A builder of take-out robots for injection moulding machines needs a small pneumatic angular gripper that pulls sprues from the opened mould. It buys on yearly call-off contracts and compares offers on price and on fit with robots already in the field, so mounting, air and switch interfaces are fixed. The robot supplies one air line through a 3/2 valve; with the line vented, the jaws must open by themselves. Operators knock grippers against moulds, and worn ones are repaired at the bench.

Up to two round 4 mm magnetic switches report the jaws' position. They must lie within the shank's 20 mm outline, clear of the clamp.

The maker has sheet-metal, turning, milling, grinding and assembly shops, and regular suppliers of forgings, extrusions, castings, plastic and rubber mouldings, springs, sintered parts, heat treatment and coatings.

| Need | Target or limit |
|---|---|
| Sprue diameter | 3 to 12 mm |
| Swing of each jaw | 15° |
| Closing moment per jaw, 6 bar | 3 N m |
| Opening moment per jaw, vented | 0.2 N m |
| Closing time; rate | 0.02 s; 2 cycles/s |
| Load carried | 0.2 kg |
| Reach beyond the body | at least 24 mm |
| Knock at a jaw tip | 100 N: opening, sideways or pulling |
| Length x width x height, jaws in any position | 185 x 40 x 28 mm |
| Mass | 225 g |
| Air | 2.5 to 8 bar, filtered, dry or oiled; M5 port at the rear |
| Mounting | 20 mm h9 shank, 30 mm clear for a split clamp, groove for a DIN 471 circlip; M17 x 1 male thread, 8 mm long with its relief, at the rear |
| Surroundings | 5 to 60 °C |
| Volume | 3,000 a year |
| Price to the robot builder | at most €90 |

---

**What the sprue and the air line ask for**

1. *Grip.* 3 N m at a tip 41.5 mm from its pivot gives 72 N. With a friction of 0.3 on two parallel faces that holds 2 x 0.3 x 72 = 43 N. The 0.2 kg load weighs 2 N, so pulling the sprue free decides the grip.
2. *Worst load.* This is 8 bar with a sprue off centre, when one jaw takes the whole thrust. The knock decides the stop pins and the mounting.

**Getting 3 N m out of a 20 mm shank**

3. *Bore 16 mm.* It leaves a 2 mm wall under the clamp. The thrust is 201 mm² x 0.6 MPa = 121 N, and 161 N at 8 bar. A 14 mm bore gives 3.2 N m per jaw at best, and 2.7 after the spring, which is too little.
4. *A wedge between two rollers.* A direct push of 60 N per jaw would need a 50 mm lever, which the 40 mm width can't hold. A 15° wedge presses each roller with 120.6 / (2 sin 15°) = 233 N on an 18 mm arm. That gives 4.0 N m open and 4.2 closed.
5. *Rollers, not sliding pads.* With a friction of 0.15, pads would receive only 150 N each, or 2.7 N m at best.
6. *Angle 15° a side.* At 20° the moment falls to 3.1 N m, or 2.6 after the spring. At 10° the stroke grows from 17.9 to about 27 mm, and a wedge loaded on one side sticks sooner.

**Opening without air**

7. *One spring between the jaws, ahead of the pivots.* The wedge can only push the jaws closed. A spring on the piston would return it but leave the jaws shut, so a second would be needed. This one opens the jaws, and their rollers squeeze the wedge back.
8. *Spring size.* Each open jaw needs 0.30 N m: the 0.2 asked for, and 0.1 for a seal drag of 3 N. A spring of 1.2 mm wire with 33 N would give only 0.27. This one is 9.5 mm across, of 1.25 mm wire. It gives about 39 N open and 59 N closed, or 0.32 and 0.52 N m per jaw, and returns the piston with 10 to 15 N. On a 3 mm sprue its wire's shear, bow included, runs from 440 to 920 MPa, or 240 either side of the mean; peened wire of 2,100 MPa strength should bear about 330. Jaws that close on nothing raise the 240 to 280, against about 310, so a life run has to confirm the first springs.
9. *Opening stop.* A 2.5 mm pin through each jaw meets the inner end of an oblong slot in both cheeks. A 100 N opening knock 40 mm from the pivot puts 400 N on it, or 41 MPa of shear over two sections.

**Jaws and rollers**

10. *Jaws of 42CrMo4, investment cast with their teeth.* At 6,000 a year, milling 19 rows of diamond teeth on each would work against the price. Only the sides and holes are machined.
11. *Tooth face.* It slopes 10.5°, and the jaws close to 11.1° inward, so the faces end nearly parallel and a thin sprue is held along their length. Open, the teeth stand 21 mm apart at the tips.
12. *Rollers 13 x 5 mm, on drawn-cup needle bearings.* With one roller loaded alone at 8 bar the force is 161 / sin 15° = 622 N. The bearing's static rating is 840 N.
13. *Pivots 16 mm apart, on 4 mm hardened pins.* In the same case, with a thin sprue at the innermost teeth, about 15 mm from the pivot, one pin carries some 1.4 kN: 1,400 / (2 x 12.6) = 56 MPa of shear. The jaw's hardened, greased eye bears 1,400 / (4 x 13) = 27 MPa, so no bush is needed.

**Keeping the wedge straight**

14. *A cross-shaped stem in a plastic guide.* The 622 N load also pushes the wedge sideways with 600 N. Two 4 mm ribs carry this on flat faces of an acetal ring and keep the wedge's flats toward the rollers. That is 600 / 26 mm² = 23 MPa, and more at the front edge, since the rollers press ahead of the ring. Whether acetal bears this at 60 °C without creeping must be worked out before release; if not, the flats must grow.
15. *Low friction.* A round bronze bush would need a separate key, and machining. The moulded ring does both jobs and is the piston's front stop. The wedge should back out up to a ring friction of about 0.17, an estimate; greased acetal should lie near 0.1.
16. *Light piston.* It is aluminium, and only a PTFE wear band and a lip seal touch the bore. The band has 0.15 mm of play for a bore squeezed by the clamp.

**Switches inside the outline**

17. *A separate sensor tail.* A 4 mm switch can't lie in a 2 mm cylinder wall. A 3.2 mm rod therefore carries the magnet back into a solid tail with two slots. The piston also enters through this joint.
18. *Air round the rod.* The air way is 4.8 mm across, which leaves 0.8 mm all round and 10 mm² for the air.
19. *Port 1.5 mm off the axis, away from the slots.* This raises the wall between its thread and the switch channels from 0.9 to 2.1 mm.
20. *Body and tail of aluminium 6061-T6, hard anodised.* Steel would add some 140 g and break the mass limit.

**Making**

- Body: square bar, turned from both ends, slotted, drilled, reamed, broached, anodised.
- Tail: turned, deep drilled, slotted, anodised.
- Jaws: investment cast, milled, reamed; finger and eye hardened, pivot bore ground, zinc plated.
- Piston: turned in one chucking. Magnet carrier: drawn rod with turned ends.
- Wedge: turned, milled, case hardened, ground. Rollers: turned, through hardened, ground.
- Guide ring: injection moulded. Spring: cold coiled, peened, preset.
- Bought: pins, needle bearings, seal, wear band, O-ring, magnet.

**Assembly and service**

1. Snap the guide ring into the body from the rear.
2. Bond the wedge to the piston; fit seal, band, carrier and magnet. Grease the bore and guide, and push the set in.
3. Fit the O-ring to the tail and screw it home with thread lock.
4. Press each bearing into its roller, and fit the roller and axle in the jaw's fork.
5. Slide in the first jaw from the side and press in its pivot and stop pins. Seat the spring, then fit the second jaw.
6. Test for leaks at 8 bar and cycle at 2.5 bar.

At the bench, unscrewing the tail frees the piston, and the jaws' pins drive out through open holes. There is no wiring inside; the air hose and any switch leads leave at the rear.

**Check against the brief**

| Target | Verdict |
|---|---|
| Sprues 3 to 12 mm | Met toward the tips: 21 mm open there, but 8.5 at the innermost teeth; under 1 mm closed |
| 15° swing | Shown at nominal sizes only: 15.1°; each 0.1 mm of lost stroke costs about 0.1°, so the stroke's tolerances must be summed and the stroke lengthened to suit |
| 3 N m closing | Met by calculation: 3.65 after the spring at both ends, about 3.4 after friction |
| 0.2 N m opening | Not shown: 0.32 less an estimated 2 to 3 N of seal drag leaves 0.22 to 0.25, and a spring 6% weak takes the last 0.02, so its load needs a tolerance or more force; the drag, above all after standing, is still to be tested |
| 0.02 s, 2 cycles/s | To be tested: 121 N would move the piston set alone, about 21 g, in 2.5 ms; the jaws, the spring and the filling add to that |
| 0.2 kg | Met toward the tips: 43 N on a thin sprue, and about 23 N on one of 12 mm, where each face slopes 8°, against 2 N |
| Reach 24 mm | Met: 26 mm or more |
| 100 N knock | To be tested, above all sideways and with the tail screwed to a tube. Clamped by the tail, the body's circlip groove sees 11.4 N m / 242 mm³ = 47 MPa; its notch, and the tail's slotted thread relief under 15.7 N m, are still to be calculated |
| 185 x 40 x 28 mm | Met: 165 x 36 x 25, widest across the rollers when closed |
| 225 g | Met: about 190 g |
| 2.5 to 8 bar, M5 | To be tested: 2.5 bar gives 50 N against a 15 N return force; leak test at 8 bar. NBR, PTFE and acetal stand oil; the grease's life in dry air is open |
| Mounting | Met: 36 mm of clear seat, circlip groove, M17 x 1 |
| Switches | Met for place: slots within the 20 mm outline, behind the clamp seat; that the magnet trips the robot's switches is to be tested |
| 5 to 60 °C | To be tested; the ring's slit takes up its growth |
| 3,000 a year | Not shown: the processes suit it, but the shops' hours have to be added up |
| €90 | Not costed, which must be done before release; cast teeth, moulded guide, and stock pins and bearings serve it |

The return is the weakest point: if the seal sticks with about 10 N after a night's standing, the open end of the stroke has no force left. Its break-away force is measured on the first pieces; above 3.6 N the open jaws fall short of 0.2 N m, and seal or spring must be chosen anew. Three more points stay open. Loss of air, from a failed supply or a torn hose, drops the sprue; the gripper's instructions, not yet written, must therefore require the sprue's whole path to lie inside the robot's guard, and the buyer has yet to confirm that it does. The rollers swing 5.5 mm out of the head on each side and can pinch, so the same guard must keep hands out. The switch slots end at whatever angle the tail draws tight; unless the buyer agrees to that, the joint needs a fixed angle.

design.py (build123d, millimetres) builds the pieces and their assembly, and ends with product, the parts list, where each made piece names the folder of its shop programs. Its other words: bodies: what moves as one, the first standing still; joins: how the copies of a body hold; joints: a tree, each at 0 in the pose drawn; flexible: thin and springy; stops: copies that meet at the end of a range; couples: gears, screws, belts and cables; followers: pushed along until they touch; springs: their two ends; cables: drawn only; order: each copy with the way it comes from, and how far; show: about six seconds of the product at work; stands: false if it is held, hung or bolted down; mounted: what a wall, door or bench holds; part_of: the larger machine; yearly: how many are made in a year; spec: the ratings, loads, sizes and flows of such a product; drives: what moves each axis; tools: tool points with their payload.

FILE: design.py
"""Single-acting angular sprue gripper: 20 mm shank with sensor slots, 16 mm bore, toothed jaws.

X runs along the shank from the jaw pivots toward the tail, Y is the way the jaws open, Z runs along the pins.
"""
from math import asin, cos, degrees, pi, radians, sin, tan

from build123d import *


# Lengths along the axis
OVERALL, TIP_TO_PIVOT, REACH = 165, 41.5, 27
NOSE_L, COLLAR_L, SHANK_L, TAIL_PLAIN, MOUNT_L = 10, 4.2, 44.2, 41, 8
JAW_TIP = -TIP_TO_PIVOT
NOSE_X = JAW_TIP + REACH
HEAD_FRONT = NOSE_X + NOSE_L
TAIL_END = TAIL_PLAIN + MOUNT_L  # from the seam between body and tail
SEAM_X = JAW_TIP + OVERALL - TAIL_END
COLLAR_X = SEAM_X - SHANK_L
HEAD_REAR = COLLAR_X - COLLAR_L

# Head and nose
HEAD = 25
CORNER_D, CORNER_CHAMFER = 34, 2
SIDE_BEVEL = 0.7  # on the two open sides, as long as the corner chamfer
RELIEF_D, RELIEF_X, RELIEF_CHAMFER = 30, HEAD_REAR - 14, 0.5
NOSE_D, NOSE_ROOT_R, NOSE_EDGE_R = 20, 2, 0.8
SLOT_W, SLOT_END = 13.15, 25.5  # 0.1 wider than the jaws once both are coated
WINDOW_L, WINDOW_W, WINDOW_R = 10, 14.2, 4.2  # the slot's widened end, where the rollers swing out
PIVOT_Y, PIVOT_SINK_D = 8, 5.2
STOP_SLOT_W, STOP_SLOT_L = 3, 5.5  # in both cheeks
EDGE = 0.3  # broken edges and lead-ins
ROOT_R = 0.4  # where the shank meets the collar

# Shank
COLLAR_D, COLLAR_CHAMFER = 24, 1.5
COLLAR_FLAT = 11.5  # from the axis, underneath
SHANK_D = 20  # seat for a 20 mm split clamp
CLIP_D, CLIP_W, CLIP_LAND = 19, 1.3, 1.5  # groove for a DIN 471 circlip, 20 mm shaft
VENT_D, VENT_SINK_D, VENT_X = 2.5, 2.9, COLLAR_X + 3.5  # through both walls

# Room for the hard anodising of body and tail, which grows 0.025 on a diameter and 0.05 on a pitch diameter
SHANK_UNDER, BORE_OVER = 0.05, 0.04  # cut so much off size, they end at 20 h9 and 16 H8
CREST_UNDER, MOUNT_UNDER, JOINT_UNDER = 0.08, 0.13, 0.06  # crests, and the pitch diameters of both threads, end at 6g

# Cylinder
BORE_D, BORE_X = 16, 32.5
STEM_HOLE_D = 12.5
KEY_W, KEY_H = 10, 11  # the stem's hole is broached oblong, and clocks the guide ring
GUIDE_D, GUIDE_L, GUIDE_LEAD = 15, 5, 0.5
GUIDE_NOSE_L, GUIDE_NOSE_R, GUIDE_NOSE_PLAY = 2.5, 0.5, 0.1  # its nose carries the guide on toward the rollers
GUIDE_PLAY, GUIDE_SIDE_PLAY = 0.2, 0.3  # on the wedge's ribs, and on the sides of its track
GUIDE_ROOM_D, GUIDE_PAD_R, GUIDE_CORNER_R = 12.6, 0.7, 0.4  # its cross-shaped opening, whose four ends hold grease
GUIDE_SLIT = 3  # lets the ring snap in, and takes up its growth when warm; square to the rollers' load
BEAD_D, BEAD_L, BEAD_LEAD = 15.8, 1.4, 0.5  # locked in its groove once the wedge is in
BEAD_GROOVE_D, BEAD_GROOVE_W = 15.9, 1.6
GATE_FLAT = 7.3  # from the axis, opposite the slit: the gate's stub stays below the bead
JOINT_D, JOINT_PITCH, JOINT_CORE_D = 17, 0.5, 16.5  # between body and tail, so fine that the seals pass its core
JOINT_DEPTH, JOINT_CORE_DEPTH, BORE_LEAD = 7.5, 8, 0.9  # nine turns bear, about as strong as the wall round them

# Tail, measured from the seam
TAIL_CLOCK = 15  # where the joint's thread happens to draw tight
MOUNT_D, MOUNT_PITCH, MOUNT_CHAMFER = 17, 1, 0.8  # M17x1, for an extension tube
MOUNT_RELIEF_D, MOUNT_RELIEF_L = 15.4, 2
FLATS_AF, FLATS_L = 17, 6  # for a 17 mm spanner
PORT_D, PORT_PITCH, PORT_OFFSET = 5, 0.8, 1.5  # M5 air port
PORT_THREAD_L, PORT_DEPTH = 7, 18
SENSOR_SPREAD, SENSOR_MOUTH, SENSOR_START, SENSOR_CHAMFER = 80, 3, 1.4, 0.5
SENSOR_D, SENSOR_R, SENSOR_DEPTH = 4.2, 5.5, 46.5
SPIGOT_D, SPIGOT_L, SPIGOT_THREAD_L = 15.94, 12.5, 6.5  # centres the O-ring
SPIGOT_RELIEF_L, SPIGOT_LEAD = 1.5, 0.5
ORING_BORE, ORING_CORD = 14, 1
ORING_GROOVE_D, ORING_GROOVE_W, ORING_LAND = 14.4, 1.4, 1.5  # squeezes it by a fifth
RECESS_D, RECESS_DEPTH = 11, 1  # lets the air behind the piston at rest
# The magnet travels in the air way, which lies on the axis, so that its rod runs free however the piston leans in its guides
AIR_D, AIR_DEPTH = 4.8, 47  # the air passes round the rod
DRILL_POINT = 140

# Jaw, measured from its pivot: X toward the roller, Y outward
JAW_W, JAW_T, JAW_REAR = 13, 10, 22.7  # the arm's end clears the window by 0.3
JAW_TIP_T, JAW_TIP_R, JAW_REAR_CHAMFER = 5, 0.8, 2.5
JAW_OPEN = 4  # degrees outward, at rest
GRIP_SLOPE, GRIP_END = 10.5, -13.4
TOOTH_PITCH, TOOTH_H, TOOTH_FLANK, TOOTH_GAP = 2.8, 0.7, 45, 0.2
TOOTH_ROWS, TEETH_ACROSS = 19, 5
FORK_W, FORK_X, FORK_LEAD, CAST_R = 6.3, 11, 0.5, 0.8  # 0.3 wider than the roller's bearing, as cast
CORE_X, CORE_L, CORE_W, CORE_FLOOR = 3.4, 9, 7.5, 3  # the arm is cored out from the inside
ROLLER_X = 18
STOP_X, STOP_Y = 10, -0.8
SEAT_X, SEAT_FLOOR, SEAT_D, SEAT_MOUTH_D, SEAT_R = -8.5, 3, 9.9, 10.6, 0.5  # spring pocket

# Pins and rollers
PIN_D, PIVOT_L, PIVOT_DOME, PIVOT_SUNK = 4, 24, 0.5, 0.2  # DIN 6325, its dome just under the upper face
PIVOT_LEAD_L, PIVOT_LEAD = 1.3, 0.35  # its tapered lower end
AXLE_D, AXLE_L = 3, 12  # hardened dowel, h6: the needles' inner race
STOP_D, STOP_L = 2.5, 24  # ISO 8734
# The pins are stock sizes, so the fits are in the holes
PIVOT_PRESS, PIVOT_PLAY = 0.02, 0.03  # in the aluminium cheeks, and in the jaw
STOP_PRESS = 0.01  # K7 on m6, in the unhardened arm: 2 to 18 um tight
AXLE_ENTRY, AXLE_PRESS = 0.01, 0.02  # K7 in the fork's upper cheek, R7 only in the lower, which lies on the press's anvil
ROLLER_D, ROLLER_W, ROLLER_EDGE = 13, 5, 0.2
ROLLER_RECESS_D, ROLLER_RECESS_DEPTH = 11.2, 0.3
# Needle bearing HK0306: static rating 840 N, against 233 N at 6 bar and 311 N at 8. Its ends keep the roller off the fork
CUP_D, CUP_W, CUP_R, CUP_PRESS, CUP_PLAY = 6.5, 6, 0.4, 0.01, 0.03  # seat N6

# Piston, measured from its rear face; of aluminium, to keep the moving mass low. Only its wear band and seal touch the bore
STROKE = 17.9  # 3.6 cm3 of air a cycle
PISTON_D, PISTON_L, BUFFER_D, BUFFER_L = 15.6, 11.5, 14.4, 1.5
BAND_W, BAND_T, BAND_SLIT = 2.5, 1.5, 1
BAND_GROOVE_W, BAND_LAND, BAND_PLAY = 2.6, 1.2, 0.15  # free even where a clamp squeezes the bore by 0.1
SEAL_GROOVE_D, SEAL_GROOVE_W, SEAL_LAND = 12, 3.5, 5
SEAL_W, SEAL_LIP, SEAL_FLARE, SEAL_HEEL = 3, 0.35, 0.1, 1  # thin, lightly set lips: the air presses them home
PLUG_D, PLUG_L, PLUG_PLAY = 6, 8, 0.05  # the piston's spigot, bonded in the wedge, whose wall is too thin for a press

# Wedge, measured from its rear face. Its stem is a cross: the rollers' track, and two ribs that run in the guide ring
WEDGE_ANGLE = 15  # a side: 4.2 N m on each jaw at 6 bar, 3.4 after spring and friction
STEM_D, WEDGE_L = 12, 31.5
TRACK_W, RIB_T, RIB_ROOT_R = 6, 4, 0.5  # the ribs fill the ring over the whole stroke, and keep the flats facing the rollers
SOCKET_DEPTH, SOCKET_DRILL_D, SOCKET_DRILL_DEPTH = 9, 5.8, 10.5
LIGHTENING_D, LIGHTENING_DEPTH = 4.5, 18  # leaves 1.6 under the rollers' track

# Magnet carrier
ROD_D, ROD_L = 3.2, 44
TOMMY_D, TOMMY_X = 1.2, 4  # cross hole for the pin that screws it in
STUD_D, STUD_PITCH, STUD_L, STUD_RELIEF_D, STUD_RELIEF_L = 2.5, 0.45, 5, 1.9, 1  # M2.5
STUD_TAPPED, STUD_DRILLED = 5.8, 6.6
MAGNET_D, MAGNET_L, GLUE_GAP = 2, 6, 0.05

# Opening spring: 39 N open, 59 N closed, too stout to buckle. With its bow, the wire's shear runs from 440 to 920 MPa on a 3 mm sprue
SPRING_D, SPRING_WIRE, SPRING_COILS, SPRING_FREE = 9.5, 1.25, 10, 31.9  # active coils; two more close the ends

# Worked out
AXIS_Z = HEAD / 2
OPEN, WEDGE = radians(JAW_OPEN), radians(WEDGE_ANGLE)
PISTON_X = SEAM_X - SPIGOT_L
WEDGE_X = PISTON_X - PISTON_L
BAND_GROOVE_D = BORE_D - BAND_PLAY - 2 * BAND_T
GUIDE_X = round(WEDGE_X - STROKE - GUIDE_L, 1)
ROLLER_AT = (ROLLER_X * cos(OPEN), PIVOT_Y - ROLLER_X * sin(OPEN))
WEDGE_APEX = ROLLER_AT[0] + ROLLER_D / 2 / sin(WEDGE) - ROLLER_AT[1] / tan(WEDGE) - WEDGE_X  # both rollers touch the flats
SWING = degrees(WEDGE + OPEN - asin(sin(WEDGE + OPEN) - STROKE * sin(WEDGE) / ROLLER_X))
SPRING_X = SEAT_X * cos(OPEN) - SEAT_FLOOR * sin(OPEN) / 2
SPRING_L = round(2 * (PIVOT_Y - (SPRING_X + SPRING_D / 2) * tan(OPEN) + SEAT_FLOOR / cos(OPEN)), 1)
MIN = (Align.CENTER, Align.CENTER, Align.MIN)


def point_length(d):
    """How far a drill's point runs ahead of its full diameter."""
    return d / 2 / tan(radians(DRILL_POINT / 2))


def drill_section(d, depth):
    """Half the section of a drilled hole that runs from the origin along -X."""
    with BuildSketch() as section:
        Polygon((0, 0), (0, d / 2), (-depth, d / 2), (-depth - point_length(d), 0), align=None)
    return section.sketch


def at_corner(sketch, x, y):
    return sketch.vertices().sort_by_distance((x, y, 0))[0]


def slot_outline():
    """The jaw slot, seen from an open side."""
    with BuildSketch() as outline:
        with Locations((SLOT_END, 0)):
            RectangleRounded(WINDOW_L, WINDOW_W, WINDOW_R, align=(Align.MAX, Align.CENTER))
        with Locations((SLOT_END - WINDOW_L / 2, 0)):
            Rectangle(SLOT_END - NOSE_X, SLOT_W, align=(Align.MAX, Align.CENTER))
    return outline.sketch


def make_body():
    """Nose, slotted head, collar and cylinder in one piece; the origin lies on the axis, between the pivots."""
    step = (CORNER_D - RELIEF_D) / 2
    clip = SEAM_X - CLIP_LAND
    with BuildPart() as body:
        with BuildSketch() as section:
            with BuildLine():
                Polyline((RELIEF_X + step, RELIEF_D / 2), (HEAD_REAR, RELIEF_D / 2), (HEAD_REAR, COLLAR_D / 2),
                         (COLLAR_X, COLLAR_D / 2), (COLLAR_X, SHANK_D / 2),
                         (clip - CLIP_W, SHANK_D / 2), (clip - CLIP_W, CLIP_D / 2), (clip, CLIP_D / 2), (clip, SHANK_D / 2),
                         (SEAM_X, SHANK_D / 2), (SEAM_X, JOINT_D / 2),
                         (SEAM_X - JOINT_DEPTH, JOINT_D / 2), (SEAM_X - JOINT_DEPTH, JOINT_CORE_D / 2),
                         (SEAM_X - JOINT_CORE_DEPTH, JOINT_CORE_D / 2), (SEAM_X - JOINT_CORE_DEPTH - BORE_LEAD, BORE_D / 2),
                         (BORE_X, BORE_D / 2), (BORE_X - GUIDE_LEAD, GUIDE_D / 2), (GUIDE_X + BEAD_GROOVE_W, GUIDE_D / 2),
                         (GUIDE_X + BEAD_GROOVE_W, BEAD_GROOVE_D / 2), (GUIDE_X, BEAD_GROOVE_D / 2), (GUIDE_X, STEM_HOLE_D / 2),
                         (SLOT_END - WINDOW_R, STEM_HOLE_D / 2), (SLOT_END - WINDOW_R, 0), (NOSE_X, 0), (NOSE_X, NOSE_D / 2),
                         (HEAD_FRONT, NOSE_D / 2), (HEAD_FRONT, CORNER_D / 2 - CORNER_CHAMFER),
                         (HEAD_FRONT + CORNER_CHAMFER, CORNER_D / 2), (RELIEF_X, CORNER_D / 2))
                RadiusArc((RELIEF_X, CORNER_D / 2), (RELIEF_X + step, RELIEF_D / 2), -step)
            make_face()
            fillet(at_corner(section, NOSE_X, NOSE_D / 2), NOSE_EDGE_R)
            fillet(at_corner(section, HEAD_FRONT, NOSE_D / 2), NOSE_ROOT_R)
            chamfer(at_corner(section, HEAD_REAR, RELIEF_D / 2), RELIEF_CHAMFER)
            chamfer(at_corner(section, COLLAR_X, COLLAR_D / 2), COLLAR_CHAMFER)
            fillet(at_corner(section, COLLAR_X, SHANK_D / 2), ROOT_R)
            for d in (SHANK_D, JOINT_D):
                chamfer(at_corner(section, SEAM_X, d / 2), EDGE)
        revolve(axis=Axis.X)

        # The square of the head, bevelled at the front of its open sides
        with BuildSketch():
            side = [(NOSE_X - 1, HEAD / 2 - SIDE_BEVEL), (HEAD_FRONT, HEAD / 2 - SIDE_BEVEL),
                    (HEAD_FRONT + CORNER_CHAMFER, HEAD / 2), (SEAM_X + 1, HEAD / 2)]
            Polygon(*[(x, -y) for x, y in side], *side[::-1], align=None)
        extrude(amount=HEAD / 2, both=True, mode=Mode.INTERSECT)

        # Jaw slot, with a lead-in on both sides
        extrude(Plane.XZ * slot_outline(), amount=HEAD, both=True, mode=Mode.SUBTRACT)
        for way in (1, -1):
            mouth = Plane((0, way * (HEAD / 2 - EDGE), 0), x_dir=(1, 0, 0), z_dir=(0, way, 0))
            extrude(mouth * slot_outline(), amount=2 * EDGE, taper=-45, mode=Mode.SUBTRACT)

        # Oblong seat for the guide ring's nose
        with Locations((GUIDE_X, 0, 0)):
            Box(GUIDE_X - SLOT_END + WINDOW_R, KEY_W, KEY_H, align=(Align.MAX, Align.CENTER, Align.CENTER), mode=Mode.SUBTRACT)

        # Each cheek: pivot holes, and the slots that limit the stop pins; a vent on the same side
        for way in (1, -1):
            cheek = Plane((0, 0, way * HEAD / 2), x_dir=(1, 0, 0), z_dir=(0, 0, way))
            with Locations(cheek), GridLocations(0, 2 * PIVOT_Y, 1, 2):
                CounterSinkHole((PIN_D - PIVOT_PRESS) / 2, PIVOT_SINK_D / 2, HEAD / 2, 90)
            with BuildSketch(cheek.offset(-EDGE)) as slots:
                with Locations((STOP_X, 0)), GridLocations(0, 2 * PIVOT_Y, 1, 2):
                    SlotOverall(STOP_SLOT_L, STOP_SLOT_W, rotation=90)
            extrude(amount=-HEAD / 2, mode=Mode.SUBTRACT)
            extrude(slots.sketch, amount=2 * EDGE, taper=-45, mode=Mode.SUBTRACT)
            with Locations(cheek.offset((SHANK_D - HEAD) / 2)), Locations((VENT_X, 0)):
                CounterSinkHole(VENT_D / 2, VENT_SINK_D / 2, SHANK_D / 2, 90)

        # Flat under the collar
        with Locations((HEAD_REAR, 0, -COLLAR_FLAT)):
            Box(COLLAR_X - HEAD_REAR, COLLAR_D, HEAD, align=(Align.MIN, Align.CENTER, Align.MAX), mode=Mode.SUBTRACT)
    return body.part


def make_tail():
    """Rear cap and sensor shank; the origin lies on the axis, at the seam."""
    groove = ORING_LAND - SPIGOT_L
    flank = (JOINT_D - SPIGOT_D) / 2
    relief = TAIL_PLAIN + MOUNT_RELIEF_L
    with BuildPart() as tail:
        with BuildSketch() as section:
            Polygon((RECESS_DEPTH - SPIGOT_L, 0), (TAIL_END, 0), (TAIL_END, MOUNT_D / 2),
                    (relief + (MOUNT_D - MOUNT_RELIEF_D) / 2, MOUNT_D / 2), (relief, MOUNT_RELIEF_D / 2),
                    (TAIL_PLAIN, MOUNT_RELIEF_D / 2), (TAIL_PLAIN, SHANK_D / 2), (0, SHANK_D / 2),
                    (0, SPIGOT_D / 2), (-SPIGOT_RELIEF_L, SPIGOT_D / 2), (-SPIGOT_RELIEF_L, JOINT_D / 2),
                    (flank - SPIGOT_THREAD_L, JOINT_D / 2), (-SPIGOT_THREAD_L, SPIGOT_D / 2),
                    (groove + ORING_GROOVE_W, SPIGOT_D / 2), (groove + ORING_GROOVE_W, ORING_GROOVE_D / 2),
                    (groove, ORING_GROOVE_D / 2), (groove, SPIGOT_D / 2), (-SPIGOT_L, SPIGOT_D / 2),
                    (-SPIGOT_L, RECESS_D / 2), (RECESS_DEPTH - SPIGOT_L, RECESS_D / 2), align=None)
            chamfer(at_corner(section, TAIL_END, MOUNT_D / 2), MOUNT_CHAMFER)
            chamfer(at_corner(section, -SPIGOT_L, SPIGOT_D / 2), SPIGOT_LEAD)
            for x in (0, TAIL_PLAIN):
                chamfer(at_corner(section, x, SHANK_D / 2), EDGE)
        revolve(axis=Axis.X)

        # The air way from the front meets the port's drilling from the rear
        air = Axis((-SPIGOT_L, 0, 0), (-1, 0, 0))
        revolve(Pos(air.position) * Rot(0, 0, 180) * drill_section(AIR_D, AIR_DEPTH), air, mode=Mode.SUBTRACT)
        with Locations(Plane(air.position, z_dir=air.direction).offset(-RECESS_DEPTH)):
            CounterSinkHole(AIR_D / 2, AIR_D / 2 + SPIGOT_LEAD, 1, 90)
        port = Axis((TAIL_END, PORT_OFFSET, 0), (1, 0, 0))
        revolve(Pos(port.position) * drill_section(PORT_D - PORT_PITCH, PORT_DEPTH), port, mode=Mode.SUBTRACT)
        with Locations(Plane(port.position, z_dir=port.direction)):
            CounterSinkHole(PORT_D / 2, PORT_D / 2 + EDGE / 2, PORT_THREAD_L, 90)

        # Sensor slots, on the side away from the port
        for angle in (90 - SENSOR_SPREAD / 2, 90 + SENSOR_SPREAD / 2):
            slot = Plane.XY.rotated((angle, 0, 0))
            channel = Axis(slot.from_local_coords((TAIL_END, 0, SENSOR_R)), (1, 0, 0))
            revolve(Pos(channel.position) * drill_section(SENSOR_D, SENSOR_DEPTH), channel, mode=Mode.SUBTRACT)
            for height, amount, taper in ((SENSOR_R, SHANK_D / 2, 0), (SHANK_D / 2 - SENSOR_CHAMFER, 1, -45)):
                with BuildSketch(slot.offset(height)):
                    with Locations((SENSOR_START, 0)):
                        SlotOverall(TAIL_END + SENSOR_MOUTH, SENSOR_MOUTH, align=(Align.MIN, Align.CENTER))
                extrude(amount=amount, taper=taper, mode=Mode.SUBTRACT)

        # Spanner flats
        for way in (1, -1):
            with Locations(Plane((TAIL_PLAIN - FLATS_L, 0, way * FLATS_AF / 2), x_dir=(1, 0, 0), z_dir=(0, 0, way))):
                Box(FLATS_L + 1, SHANK_D, SHANK_D, align=(Align.MIN, Align.CENTER, Align.MIN), mode=Mode.SUBTRACT)
    return tail.part


def jaw_casting(stock=0):
    """The jaw without its holes, with this much stock on each side."""
    slope = radians(GRIP_SLOPE)
    half, width = JAW_T / 2, JAW_W + 2 * stock
    root = Vector(JAW_TIP, half - JAW_TIP_T + TOOTH_H / cos(slope))
    grip = Plane(root, x_dir=(cos(slope), -sin(slope), 0), z_dir=(-sin(slope), -cos(slope), 0))
    root_end = root + grip.x_dir * (TOOTH_ROWS + 1) * TOOTH_PITCH / 2
    with BuildPart() as jaw:
        with BuildSketch() as outline:
            Polygon((root.X, root.Y), (root_end.X, root_end.Y), (GRIP_END, -half), (JAW_REAR, -half), (JAW_REAR, half),
                    (JAW_TIP, half), align=None)
            chamfer(outline.vertices().group_by(Axis.X)[-1], JAW_REAR_CHAMFER)
            fillet(at_corner(outline, JAW_TIP, half), JAW_TIP_R)
        extrude(amount=width / 2, both=True)

        # Diamond teeth, in staggered rows
        with BuildSketch(grip):
            for row in range(1, TOOTH_ROWS + 1):
                with Locations((row * TOOTH_PITCH / 2, 0)), GridLocations(0, TOOTH_PITCH, 1, TEETH_ACROSS + 1 - row % 2):
                    RegularPolygon((TOOTH_PITCH - TOOTH_GAP) / 2, 4)
        extrude(amount=TOOTH_H, taper=TOOTH_FLANK)

        # The sides, with the edges of the back broken
        with BuildSketch(Plane.YZ) as across_jaw:
            with Locations((half, 0)):
                Rectangle(2 * JAW_T, width, align=(Align.MAX, Align.CENTER))
            chamfer(across_jaw.vertices().group_by(Axis.X)[-1], EDGE + stock)
        extrude(amount=2 * JAW_TIP, both=True, mode=Mode.INTERSECT)

        # Fork for the roller, and the cored arm ahead of it
        for start, length, wide, floor in ((FORK_X, JAW_REAR, FORK_W, JAW_T), (CORE_X, CORE_L, CORE_W, CORE_FLOOR)):
            with BuildPart(mode=Mode.SUBTRACT) as pocket:
                with Locations((start, floor, 0)):
                    Box(length, 2 * JAW_T, wide, align=(Align.MIN, Align.MAX, Align.CENTER))
                fillet(pocket.edges(), CAST_R)

        # Lead-in for the roller, at the fork's mouth
        with BuildSketch(Plane.XZ):
            with Locations((JAW_REAR - FORK_W / 2 - FORK_LEAD, 0)):
                Polygon((0, 0), (FORK_W, -FORK_W), (FORK_W, FORK_W), align=None)
        extrude(amount=JAW_T, both=True, mode=Mode.SUBTRACT)

        # Spring pocket, flared so that the spring follows the swing, with its edge broken
        with BuildSketch(Pos(SEAT_X, 0, 0) * Plane.XY) as seat:
            Polygon((0, SEAT_FLOOR), (0, -half), (SEAT_MOUTH_D / 2 + EDGE, -half), (SEAT_MOUTH_D / 2, EDGE - half),
                    (SEAT_D / 2, SEAT_FLOOR), align=None)
            fillet(seat.sketch_local.vertices().sort_by_distance((SEAT_D / 2, SEAT_FLOOR, 0))[0], SEAT_R)
        revolve(axis=Axis((SEAT_X, 0, 0), (0, 1, 0)), mode=Mode.SUBTRACT)
    return jaw.part


# Each hole's place, and its diameter in the upper and the lower half
JAW_HOLES = {"pivot": (0, 0, PIN_D + PIVOT_PLAY, PIN_D + PIVOT_PLAY),
             "axle": (ROLLER_X, 0, AXLE_D - AXLE_ENTRY, AXLE_D - AXLE_PRESS),
             "stop pin": (STOP_X, STOP_Y, STOP_D - STOP_PRESS, STOP_D - STOP_PRESS)}


def make_jaw():
    """Toothed finger and forked arm; the origin lies in the middle of the pivot hole."""
    with BuildPart() as jaw:
        add(jaw_casting())
        for x, y, upper, lower in JAW_HOLES.values():
            for flip, d in ((0, upper), (180, lower)):
                with Locations(Pos(x, y, 0) * Rot(flip, 0, 0) * Pos(0, 0, JAW_W / 2)):
                    CounterSinkHole(d / 2, d / 2 + EDGE, JAW_W / 2, 90)
    return jaw.part


def make_piston():
    """Head with grooves for the wear band and the seal, and a spigot for the wedge; the origin lies in its rear face."""
    land, front, plug = BUFFER_L - PISTON_L, -PISTON_L - PLUG_L, (PLUG_D - PLUG_PLAY) / 2
    with BuildPart() as piston:
        with BuildSketch() as section:
            Polygon((0, 0), (0, PISTON_D / 2), (land, PISTON_D / 2), (land, BUFFER_D / 2),
                    (-PISTON_L, BUFFER_D / 2), (-PISTON_L, plug), (front, plug), (front, 0), align=None)
            for x, r in ((0, PISTON_D / 2), (land, PISTON_D / 2), (front, plug)):
                chamfer(at_corner(section, x, r), EDGE)
            for start, d, width in ((BAND_LAND, BAND_GROOVE_D, BAND_GROOVE_W), (SEAL_LAND, SEAL_GROOVE_D, SEAL_GROOVE_W)):
                with Locations((-start, d / 2)):
                    Rectangle(width, PISTON_D, align=(Align.MAX, Align.MIN), mode=Mode.SUBTRACT)
        revolve(axis=Axis.X)
        revolve(drill_section(STUD_D - STUD_PITCH, STUD_DRILLED), Axis.X, mode=Mode.SUBTRACT)
        with Locations(Plane.YZ):
            CounterSinkHole(STUD_D / 2, STUD_D / 2 + EDGE / 3, STUD_TAPPED, 90)
    return piston.part


def make_wedge():
    """Ribbed stem with two sloping flats, on which the rollers run; the origin lies in its rear face."""
    with BuildPart() as wedge:
        with BuildSketch() as section:
            Rectangle(WEDGE_L, STEM_D / 2, align=(Align.MAX, Align.MIN))
            chamfer(at_corner(section, -WEDGE_L, STEM_D / 2), 2 * EDGE)
        revolve(axis=Axis.X)
        for d, depth in ((SOCKET_DRILL_D, SOCKET_DRILL_DEPTH), (LIGHTENING_D, LIGHTENING_DEPTH)):
            revolve(drill_section(d, depth), Axis.X, mode=Mode.SUBTRACT)
        with Locations(Plane.YZ):
            CounterSinkHole(PLUG_D / 2, PLUG_D / 2 + EDGE, SOCKET_DEPTH, 90)
        with BuildSketch():
            Polygon((WEDGE_APEX, 0), (0, WEDGE_APEX * tan(WEDGE)), (0, -WEDGE_APEX * tan(WEDGE)), align=None)
        extrude(amount=STEM_D, both=True, mode=Mode.INTERSECT)

        # Four rebates leave the track and the ribs
        with BuildSketch(Plane.YZ):
            with GridLocations(RIB_T + STEM_D, TRACK_W + STEM_D, 2, 2):
                RectangleRounded(STEM_D, STEM_D, RIB_ROOT_R)
        extrude(amount=-WEDGE_L, mode=Mode.SUBTRACT)
    return wedge.part


def make_magnet_carrier():
    """The rod that holds the magnet between the sensor slots; the origin lies at its shoulder."""
    with BuildPart() as carrier:
        with BuildSketch() as section:
            Polygon((-STUD_L, 0), (ROD_L, 0), (ROD_L, ROD_D / 2), (0, ROD_D / 2), (0, STUD_RELIEF_D / 2),
                    (-STUD_RELIEF_L, STUD_RELIEF_D / 2), (-STUD_RELIEF_L, STUD_D / 2), (-STUD_L, STUD_D / 2), align=None)
            chamfer(at_corner(section, -STUD_L, STUD_D / 2), EDGE)
        revolve(axis=Axis.X)
        with Locations(Plane.YZ.offset(ROD_L)):
            Hole((MAGNET_D + GLUE_GAP) / 2, MAGNET_L)
        with Locations((TOMMY_X, 0, 0)):
            Hole(TOMMY_D / 2)
    return carrier.part


def guide_opening():
    """The cross in which the wedge runs."""
    with BuildSketch() as opening:
        Rectangle(RIB_T + GUIDE_PLAY, GUIDE_ROOM_D)
        Rectangle(GUIDE_ROOM_D, TRACK_W + GUIDE_SIDE_PLAY)
        fillet(opening.vertices().sort_by_distance((0, 0, 0))[:4], GUIDE_PAD_R)
        Circle(GUIDE_ROOM_D / 2, mode=Mode.INTERSECT)
        fillet(opening.vertices().sort_by_distance((0, 0, 0))[-8:], GUIDE_CORNER_R)
    return opening.sketch


def make_guide_ring():
    """Split ring whose four pads guide and clock the wedge; it is the piston's front stop. The origin lies at its shoulder."""
    with BuildPart() as ring:
        with BuildSketch() as section:
            Polygon((0, 0), (GUIDE_L, 0), (GUIDE_L, GUIDE_D / 2), (BEAD_L, GUIDE_D / 2), (BEAD_L, BEAD_D / 2), (0, BEAD_D / 2), align=None)
            chamfer(at_corner(section, 0, BEAD_D / 2), BEAD_LEAD)
        revolve(axis=Axis.X)
        with BuildSketch(Plane.YZ):
            RectangleRounded(KEY_W - GUIDE_NOSE_PLAY, KEY_H - GUIDE_NOSE_PLAY, GUIDE_NOSE_R)
        extrude(amount=-GUIDE_NOSE_L)
        chamfer(ring.faces().sort_by(Axis.X)[0].edges(), EDGE)
        extrude(Plane.YZ * guide_opening(), amount=GUIDE_L, both=True, mode=Mode.SUBTRACT)
        chamfer(ring.faces().sort_by(Axis.X)[-1].inner_wires()[0].edges(), EDGE)
        Box(4 * GUIDE_L, GUIDE_SLIT, BEAD_D, align=MIN, mode=Mode.SUBTRACT)
        with Locations((0, 0, -GATE_FLAT)):
            Box(4 * GUIDE_L, BEAD_D, BEAD_D, align=(Align.CENTER, Align.CENTER, Align.MAX), mode=Mode.SUBTRACT)
    return ring.part


def make_spring():
    with BuildPart() as spring:
        with BuildSketch():
            Circle(SPRING_D / 2)
            Circle(SPRING_D / 2 - SPRING_WIRE, mode=Mode.SUBTRACT)
        extrude(amount=SPRING_L)
    return spring.part


def make_pivot_pin():
    """The origin lies on top of the dome."""
    with BuildPart() as pin:
        with BuildSketch(Plane.XZ):
            with BuildLine():
                Polyline((0, 0), (0, -PIVOT_L), (PIN_D / 2 - PIVOT_LEAD, -PIVOT_L), (PIN_D / 2, PIVOT_LEAD_L - PIVOT_L), (PIN_D / 2, -PIVOT_DOME))
                TangentArc((0, 0), (PIN_D / 2, -PIVOT_DOME), tangent=(1, 0))
            make_face()
        revolve(axis=Axis.Z)
    return pin.part


def dowel(d, length):
    with BuildPart() as pin:
        Cylinder(d / 2, length, align=MIN)
        chamfer(pin.edges().filter_by(GeomType.CIRCLE), d / 10)
    return pin.part


def make_roller_axle():
    return dowel(AXLE_D, AXLE_L)


def make_stop_pin():
    return dowel(STOP_D, STOP_L)


def make_roller():
    """Thick hardened ring, recessed on both faces; the origin lies in its middle."""
    seat = (CUP_D - CUP_PRESS) / 2
    with BuildPart() as roller:
        Cylinder(ROLLER_D / 2, ROLLER_W)
        chamfer(roller.edges().filter_by(GeomType.CIRCLE), ROLLER_EDGE)
        for flip in (0, 180):
            with Locations(Rot(flip, 0, 0) * Pos(0, 0, ROLLER_W / 2)):
                CounterBoreHole(seat, ROLLER_RECESS_D / 2, ROLLER_RECESS_DEPTH)
        chamfer(roller.edges().filter_by(GeomType.CIRCLE).group_by(SortBy.RADIUS)[0], ROLLER_EDGE)
    return roller.part


def make_needle_bearing():
    with BuildPart() as cup:
        Cylinder(CUP_D / 2, CUP_W)
        fillet(cup.edges().filter_by(GeomType.CIRCLE), CUP_R)
        Hole((AXLE_D + CUP_PLAY) / 2)
    return cup.part


def make_wear_band():
    with BuildPart() as band:
        Cylinder(BAND_GROOVE_D / 2 + BAND_T, BAND_W)
        Hole(BAND_GROOVE_D / 2)
        Box(BORE_D, BAND_SLIT, BAND_W, align=(Align.MAX, Align.CENTER, Align.CENTER), mode=Mode.SUBTRACT)
    return band.part


def make_piston_seal():
    """U-cup with its lips toward +Z, as they stand before the bore and the groove press them in."""
    inner, outer = SEAL_GROOVE_D / 2, BORE_D / 2
    with BuildPart() as seal:
        with BuildSketch(Plane.XZ):
            Polygon((inner, 0), (outer - SEAL_FLARE, 0), (outer + SEAL_FLARE, SEAL_W), (outer + SEAL_FLARE - SEAL_LIP, SEAL_W),
                    ((inner + outer) / 2, SEAL_HEEL), (inner - SEAL_FLARE + SEAL_LIP, SEAL_W), (inner - SEAL_FLARE, SEAL_W), align=None)
        revolve(axis=Axis.Z)
    return seal.part


def make_o_ring():
    with BuildPart() as ring:
        Torus((ORING_BORE + ORING_CORD) / 2, ORING_CORD / 2)
    return ring.part


def make_magnet():
    return dowel(MAGNET_D, MAGNET_L)


def on_axis(x):
    return Pos(x, 0, AXIS_Z)


ALONG_X = Rot(0, 90, 0)
JAW_PLACES = [on_axis(0) * Rot(flip, 0, 0) * Pos(0, PIVOT_Y, 0) * Rot(0, 0, -JAW_OPEN) for flip in (0, 180)]
TAIL_PLACE = on_axis(SEAM_X) * Rot(-TAIL_CLOCK, 0, 0)

if __name__ == "__main__":
    jaw, pivot_pin, stop_pin, axle = make_jaw(), make_pivot_pin(), make_stop_pin(), make_roller_axle()
    roller, needle_bearing = make_roller(), make_needle_bearing()
    assembly = Compound(children=[
        on_axis(0) * make_body(),  # Body-1
        TAIL_PLACE * make_tail(),  # Tail-1
        on_axis(PISTON_X + ORING_LAND + ORING_GROOVE_W / 2) * ALONG_X * make_o_ring(),  # O-ring-1
        on_axis(GUIDE_X) * make_guide_ring(),  # Guide ring-1
        on_axis(PISTON_X) * make_piston(),  # Piston-1
        on_axis(WEDGE_X) * make_wedge(),  # Wedge-1
        on_axis(PISTON_X - SEAL_LAND - SEAL_GROOVE_W) * ALONG_X * make_piston_seal(),  # Piston seal-1
        on_axis(PISTON_X - BAND_LAND - BAND_GROOVE_W / 2) * ALONG_X * make_wear_band(),  # Wear band-1
        on_axis(PISTON_X) * make_magnet_carrier(),  # Magnet carrier-1
        on_axis(PISTON_X + ROD_L - MAGNET_L) * ALONG_X * make_magnet(),  # Magnet-1
        *[place * jaw for place in JAW_PLACES],  # Jaw
        *[Pos(0, side * PIVOT_Y, HEAD - PIVOT_SUNK) * pivot_pin for side in (1, -1)],  # Pivot pin
        *[place * Pos(STOP_X, STOP_Y, -STOP_L / 2) * stop_pin for place in JAW_PLACES],  # Stop pin
        *[place * Pos(ROLLER_X, 0, -AXLE_L / 2) * axle for place in JAW_PLACES],  # Roller axle
        *[place * Pos(ROLLER_X, 0, 0) * needle_bearing for place in JAW_PLACES],  # Needle bearing
        *[place * Pos(ROLLER_X, 0, 0) * roller for place in JAW_PLACES],  # Roller
        Pos(SPRING_X, SPRING_L / 2, AXIS_Z) * Rot(90, 0, 0) * make_spring(),  # Spring-1
    ])

SIDES = (("A", 1, 1), ("B", 2, -1))  # jaw, its copies' number, its side of the axis
RATED_BAR, MOST_BAR, CLOSING_TIME = 6, 8, 0.02
PISTON_AREA = pi * BORE_D ** 2 / 4
GRIP_AT = tuple((JAW_PLACES[0] * Pos(JAW_TIP + TOOTH_PITCH / 2, 0, 0)).position)
PORT_MOUTH = tuple((TAIL_PLACE * Pos(TAIL_END - 1, PORT_OFFSET, 0)).position)


def thread(male, d, pitch, start, end, y=0):
    return {"male": male, "d": d, "pitch": pitch, "from": [start, y, 0], "to": [end, y, 0]}


product = {
    "name": "Pneumatic angular sprue gripper",
    "yearly": 3000,
    "pieces": {
        "Body": {"folder": "body", "material": "aluminium 6061-T6", "finish": "black anodised aluminium",
                 "threads": [thread(False, JOINT_D, JOINT_PITCH, SEAM_X, SEAM_X - JOINT_DEPTH)]},
        "Tail": {"folder": "tail", "material": "aluminium 6061-T6", "finish": "black anodised aluminium",
                 "threads": [thread(True, JOINT_D, JOINT_PITCH, -SPIGOT_THREAD_L, -SPIGOT_RELIEF_L),
                             thread(True, MOUNT_D, MOUNT_PITCH, TAIL_END, TAIL_PLAIN + MOUNT_RELIEF_L),
                             thread(False, PORT_D, PORT_PITCH, TAIL_END, TAIL_END - PORT_THREAD_L, PORT_OFFSET)]},
        "Jaw": {"folder": "jaw", "material": "alloy steel 42CrMo4", "finish": "zinc steel"},
        "Piston": {"folder": "piston", "material": "aluminium 6061-T6", "finish": "aluminium",
                   "threads": [thread(False, STUD_D, STUD_PITCH, 0, -STUD_TAPPED)]},
        "Wedge": {"folder": "wedge", "material": "case-hardening steel 16MnCr5", "finish": "steel"},
        "Magnet carrier": {"folder": "magnet_carrier", "material": "aluminium 7075-T6", "finish": "aluminium",
                           "threads": [thread(True, STUD_D, STUD_PITCH, -STUD_L, -STUD_RELIEF_L)]},
        "Guide ring": {"folder": "guide_ring", "material": "acetal (POM)", "finish": "black plastic"},
        "Roller": {"folder": "roller", "material": "bearing steel 100Cr6", "finish": "steel"},
        "Spring": {"folder": "spring", "material": "spring steel", "finish": "steel"},
        "Pivot pin": {"bought": "dowel pin DIN 6325 4m6 x 24, hardened and ground", "material": "bearing steel 100Cr6", "finish": "steel"},
        "Stop pin": {"bought": "dowel pin ISO 8734 2.5m6 x 24, hardened and ground", "material": "bearing steel 100Cr6", "finish": "steel"},
        "Roller axle": {"bought": "dowel pin 3h6 x 12, hardened to 60 HRC and ground", "material": "bearing steel 100Cr6", "finish": "steel"},
        "Needle bearing": {"bought": "drawn cup needle roller bearing HK0306, 3 x 6.5 x 6, greased", "material": "bearing steel 100Cr6",
                           "finish": "steel", "grams": 0.8},
        "Wear band": {"bought": "split piston wear band 2.5 x 1.5 for a 16 bore, carbon-filled PTFE", "material": "PTFE",
                      "finish": "dark grey plastic", "flexible": True},
        "Piston seal": {"bought": "low-friction pneumatic U-cup lip seal NBR 70, 16 x 12 x 3", "material": "rubber NBR", "finish": "black rubber"},
        "O-ring": {"bought": "ORING 14x1", "material": "rubber NBR"},
        "Magnet": {"bought": "MAGNET 2x6"},
    },
    "bodies": {
        "body": ["Body-1", "Tail-1", "O-ring-1", "Guide ring-1", "Pivot pin-1", "Pivot pin-2"],
        "piston": ["Piston-1", "Wedge-1", "Piston seal-1", "Wear band-1", "Magnet carrier-1", "Magnet-1"],
        **{f"jaw {j}": [f"Jaw-{n}", f"Stop pin-{n}", f"Roller axle-{n}"] for j, n, _ in SIDES},
        **{f"roller {j}": [f"Roller-{n}", f"Needle bearing-{n}"] for j, n, _ in SIDES},
    },
    "joins": [
        ["Guide ring-1", "Body-1", "snap"],
        ["Piston-1", "Wedge-1", "glue"],  # retaining compound; the thrust goes through the shoulder
        ["Magnet-1", "Magnet carrier-1", "glue"],
        *[[f"Pivot pin-{n}", "Body-1", "press"] for n in (1, 2)],
        *[[f"Stop pin-{n}", f"Jaw-{n}", "press"] for n in (1, 2)],
        *[[f"Roller axle-{n}", f"Jaw-{n}", "press"] for n in (1, 2)],
        *[[f"Needle bearing-{n}", f"Roller-{n}", "press"] for n in (1, 2)],
    ],
    "joints": [
        {"name": "piston", "type": "slide", "on": "body", "moves": "piston", "at": [PISTON_X, 0, AXIS_Z], "axis": [-1, 0, 0], "range": [0, STROKE]},
        *[{"name": f"jaw {j}", "type": "hinge", "on": "body", "moves": f"jaw {j}", "at": [0, side * PIVOT_Y, AXIS_Z],
           "axis": [0, 0, side], "range": [0, round(SWING, 1)]} for j, _, side in SIDES],
        *[{"name": f"roller {j}", "type": "hinge", "on": f"jaw {j}", "moves": f"roller {j}",
           "at": [ROLLER_AT[0], side * ROLLER_AT[1], AXIS_Z], "axis": [0, 0, side]} for j, _, side in SIDES],
    ],
    "stops": [
        {"joint": "piston", "at": 0, "between": ["Piston-1", "Tail-1"]},
        {"joint": "piston", "at": STROKE, "between": ["Piston-1", "Guide ring-1"]},
        *[{"joint": f"jaw {j}", "at": 0, "between": [f"Stop pin-{n}", "Body-1"]} for j, n, _ in SIDES],
    ],
    "followers": [{"joint": f"jaw {j}", "between": [f"Roller-{n}", "Wedge-1"], "toward": -1} for j, n, _ in SIDES],
    "couples": [{"follows": f"roller {j}", "drive": "piston", "between": [f"Roller-{n}", "Wedge-1"], "friction": True} for j, n, _ in SIDES],
    # The spring gives each jaw 0.32 N m open and 0.52 closed, and returns the piston with 10 to 15 N through rollers and wedge.
    # The seal's thin, greased lip drags with an estimated 2 to 3 N, which leaves the jaws 0.22 N m or more, against the rated 0.2.
    "springs": [{"copy": "Spring-1", "from": ["jaw A", [SPRING_X, SPRING_L / 2, AXIS_Z]], "to": ["jaw B", [SPRING_X, -SPRING_L / 2, AXIS_Z]]}],
    "drives": [{"joint": "piston", "by": ["Body-1", "Piston-1"], "rated": round(PISTON_AREA * RATED_BAR / 10),
                "peak": round(PISTON_AREA * MOST_BAR / 10), "speed": round(STROKE / CLOSING_TIME), "brake": False}],
    # The sprue is held between both jaws, up to 27 past the nose; the point stands on one jaw's teeth
    "tools": [{"on": "Jaw-1", "at": GRIP_AT, "payload_kg": 0.2}],
    # Supply: air of 2.5 to 8 bar from the robot's 3/2 valve, through the M5 port; venting it opens the jaws.
    # Nothing in the gripper is electric: the magnetic switches for the two slots are sold apart, with their leads.
    "cables": [],
    "order": [  # the threads of tail and magnet carrier take a drop of medium thread lock; bore, guide ring, wedge and pins are greased
        {"put": ["Body-1"]},
        {"put": ["Guide ring-1"], "from": [1, 0, 0], "travel": 50},
        {"group": "piston", "steps": [
            {"put": ["Piston-1"]},
            {"put": ["Wedge-1"], "from": [-1, 0, 0], "travel": 10},
            {"put": ["Piston seal-1"], "from": [1, 0, 0], "travel": 10},
            {"put": ["Wear band-1"], "from": [1, 0, 0], "travel": 10},
            {"put": ["Magnet carrier-1"], "from": [1, 0, 0], "travel": 10},
            {"put": ["Magnet-1"], "from": [1, 0, 0], "travel": 10}]},
        {"put": ["@piston"], "from": [1, 0, 0], "travel": 60},  # the wedge's taper leads its ribs into the ring
        {"group": "tail", "steps": [{"put": ["Tail-1"]}, {"put": ["O-ring-1"], "from": [-1, 0, 0], "travel": 10}]},
        {"put": ["@tail"], "from": [1, 0, 0], "travel": 50},
        *[step for j, n, side in SIDES for step in (
            {"group": f"roller {j}", "steps": [{"put": [f"Roller-{n}"]}, {"put": [f"Needle bearing-{n}"], "from": [0, 0, 1], "travel": 10}]},
            {"group": f"jaw {j}", "steps": [
                {"put": [f"Jaw-{n}"]},
                {"put": [f"@roller {j}"], "from": [1, 0, 0], "travel": 15},  # gripped by its rim, which stands out of the fork
                {"put": [f"Roller axle-{n}"], "from": [0, 0, side], "travel": 15}]},
            {"put": [f"@jaw {j}"], "from": [0, side, 0], "travel": 25},
            {"put": [f"Pivot pin-{n}", f"Stop pin-{n}"], "from": [0, 0, 1], "travel": 28},
            *[{"put": ["Spring-1"], "from": [0, -1, 0], "travel": 25}] * (j == "A"))],
    ],
    "show": [
        {"move": {"piston": STROKE}, "seconds": 1.2},
        {"move": {"piston": STROKE}, "seconds": 0.6},
        {"move": {"piston": 0}, "seconds": 1.2},
        {"move": {"piston": STROKE * 0.75}, "seconds": 0.4},
        {"move": {"piston": STROKE * 0.75}, "seconds": 0.8},
        {"move": {"piston": 0}, "seconds": 0.4},
        *[{"move": {"piston": to}, "seconds": 0.35} for to in (STROKE, 0, STROKE, 0)],
    ],
    "stands": False,
    "mounted": ["Body-1"],  # in a split clamp; the tail may be clamped, or screwed into a tube, instead
    "part_of": "take-out robot of an injection moulding machine",
    "spec": {
        "size": [OVERALL, 31.6, HEAD],
        "grams": 190,
        "mates": [["Tail-1", "M17x1"], ["Tail-1", "M5"]],
        "work": [{"drive": "piston", "by": "fluid", "out": f"jaw {j}", "travel": 15, "newtons": 3000, "rated": round(PISTON_AREA * RATED_BAR / 10)} for j, _, _ in SIDES],
        "loads": [
            {"in": "Body-1", "bar": MOST_BAR},
            *[{"joint": f"jaw {j}", "newton_metres": 5} for j, _, _ in SIDES],  # gripping at 8 bar
            # a knock or a hand on a tip: opening it, across it, and pulling
            *[{"on": "Jaw-1", "newtons": 100, "way": way, "at": GRIP_AT} for way in ([0, 1, 0], [0, 0, -1], [-1, 0, 0])],
        ],
        # The air ends behind the piston, and leaves by the same port
        "flows": [{"of": "air", "bar": MOST_BAR, "in": PORT_MOUTH, "out": [PISTON_X + RECESS_DEPTH - 0.15, 0, AXIS_Z + 4], "bore": 2}],
    },
}
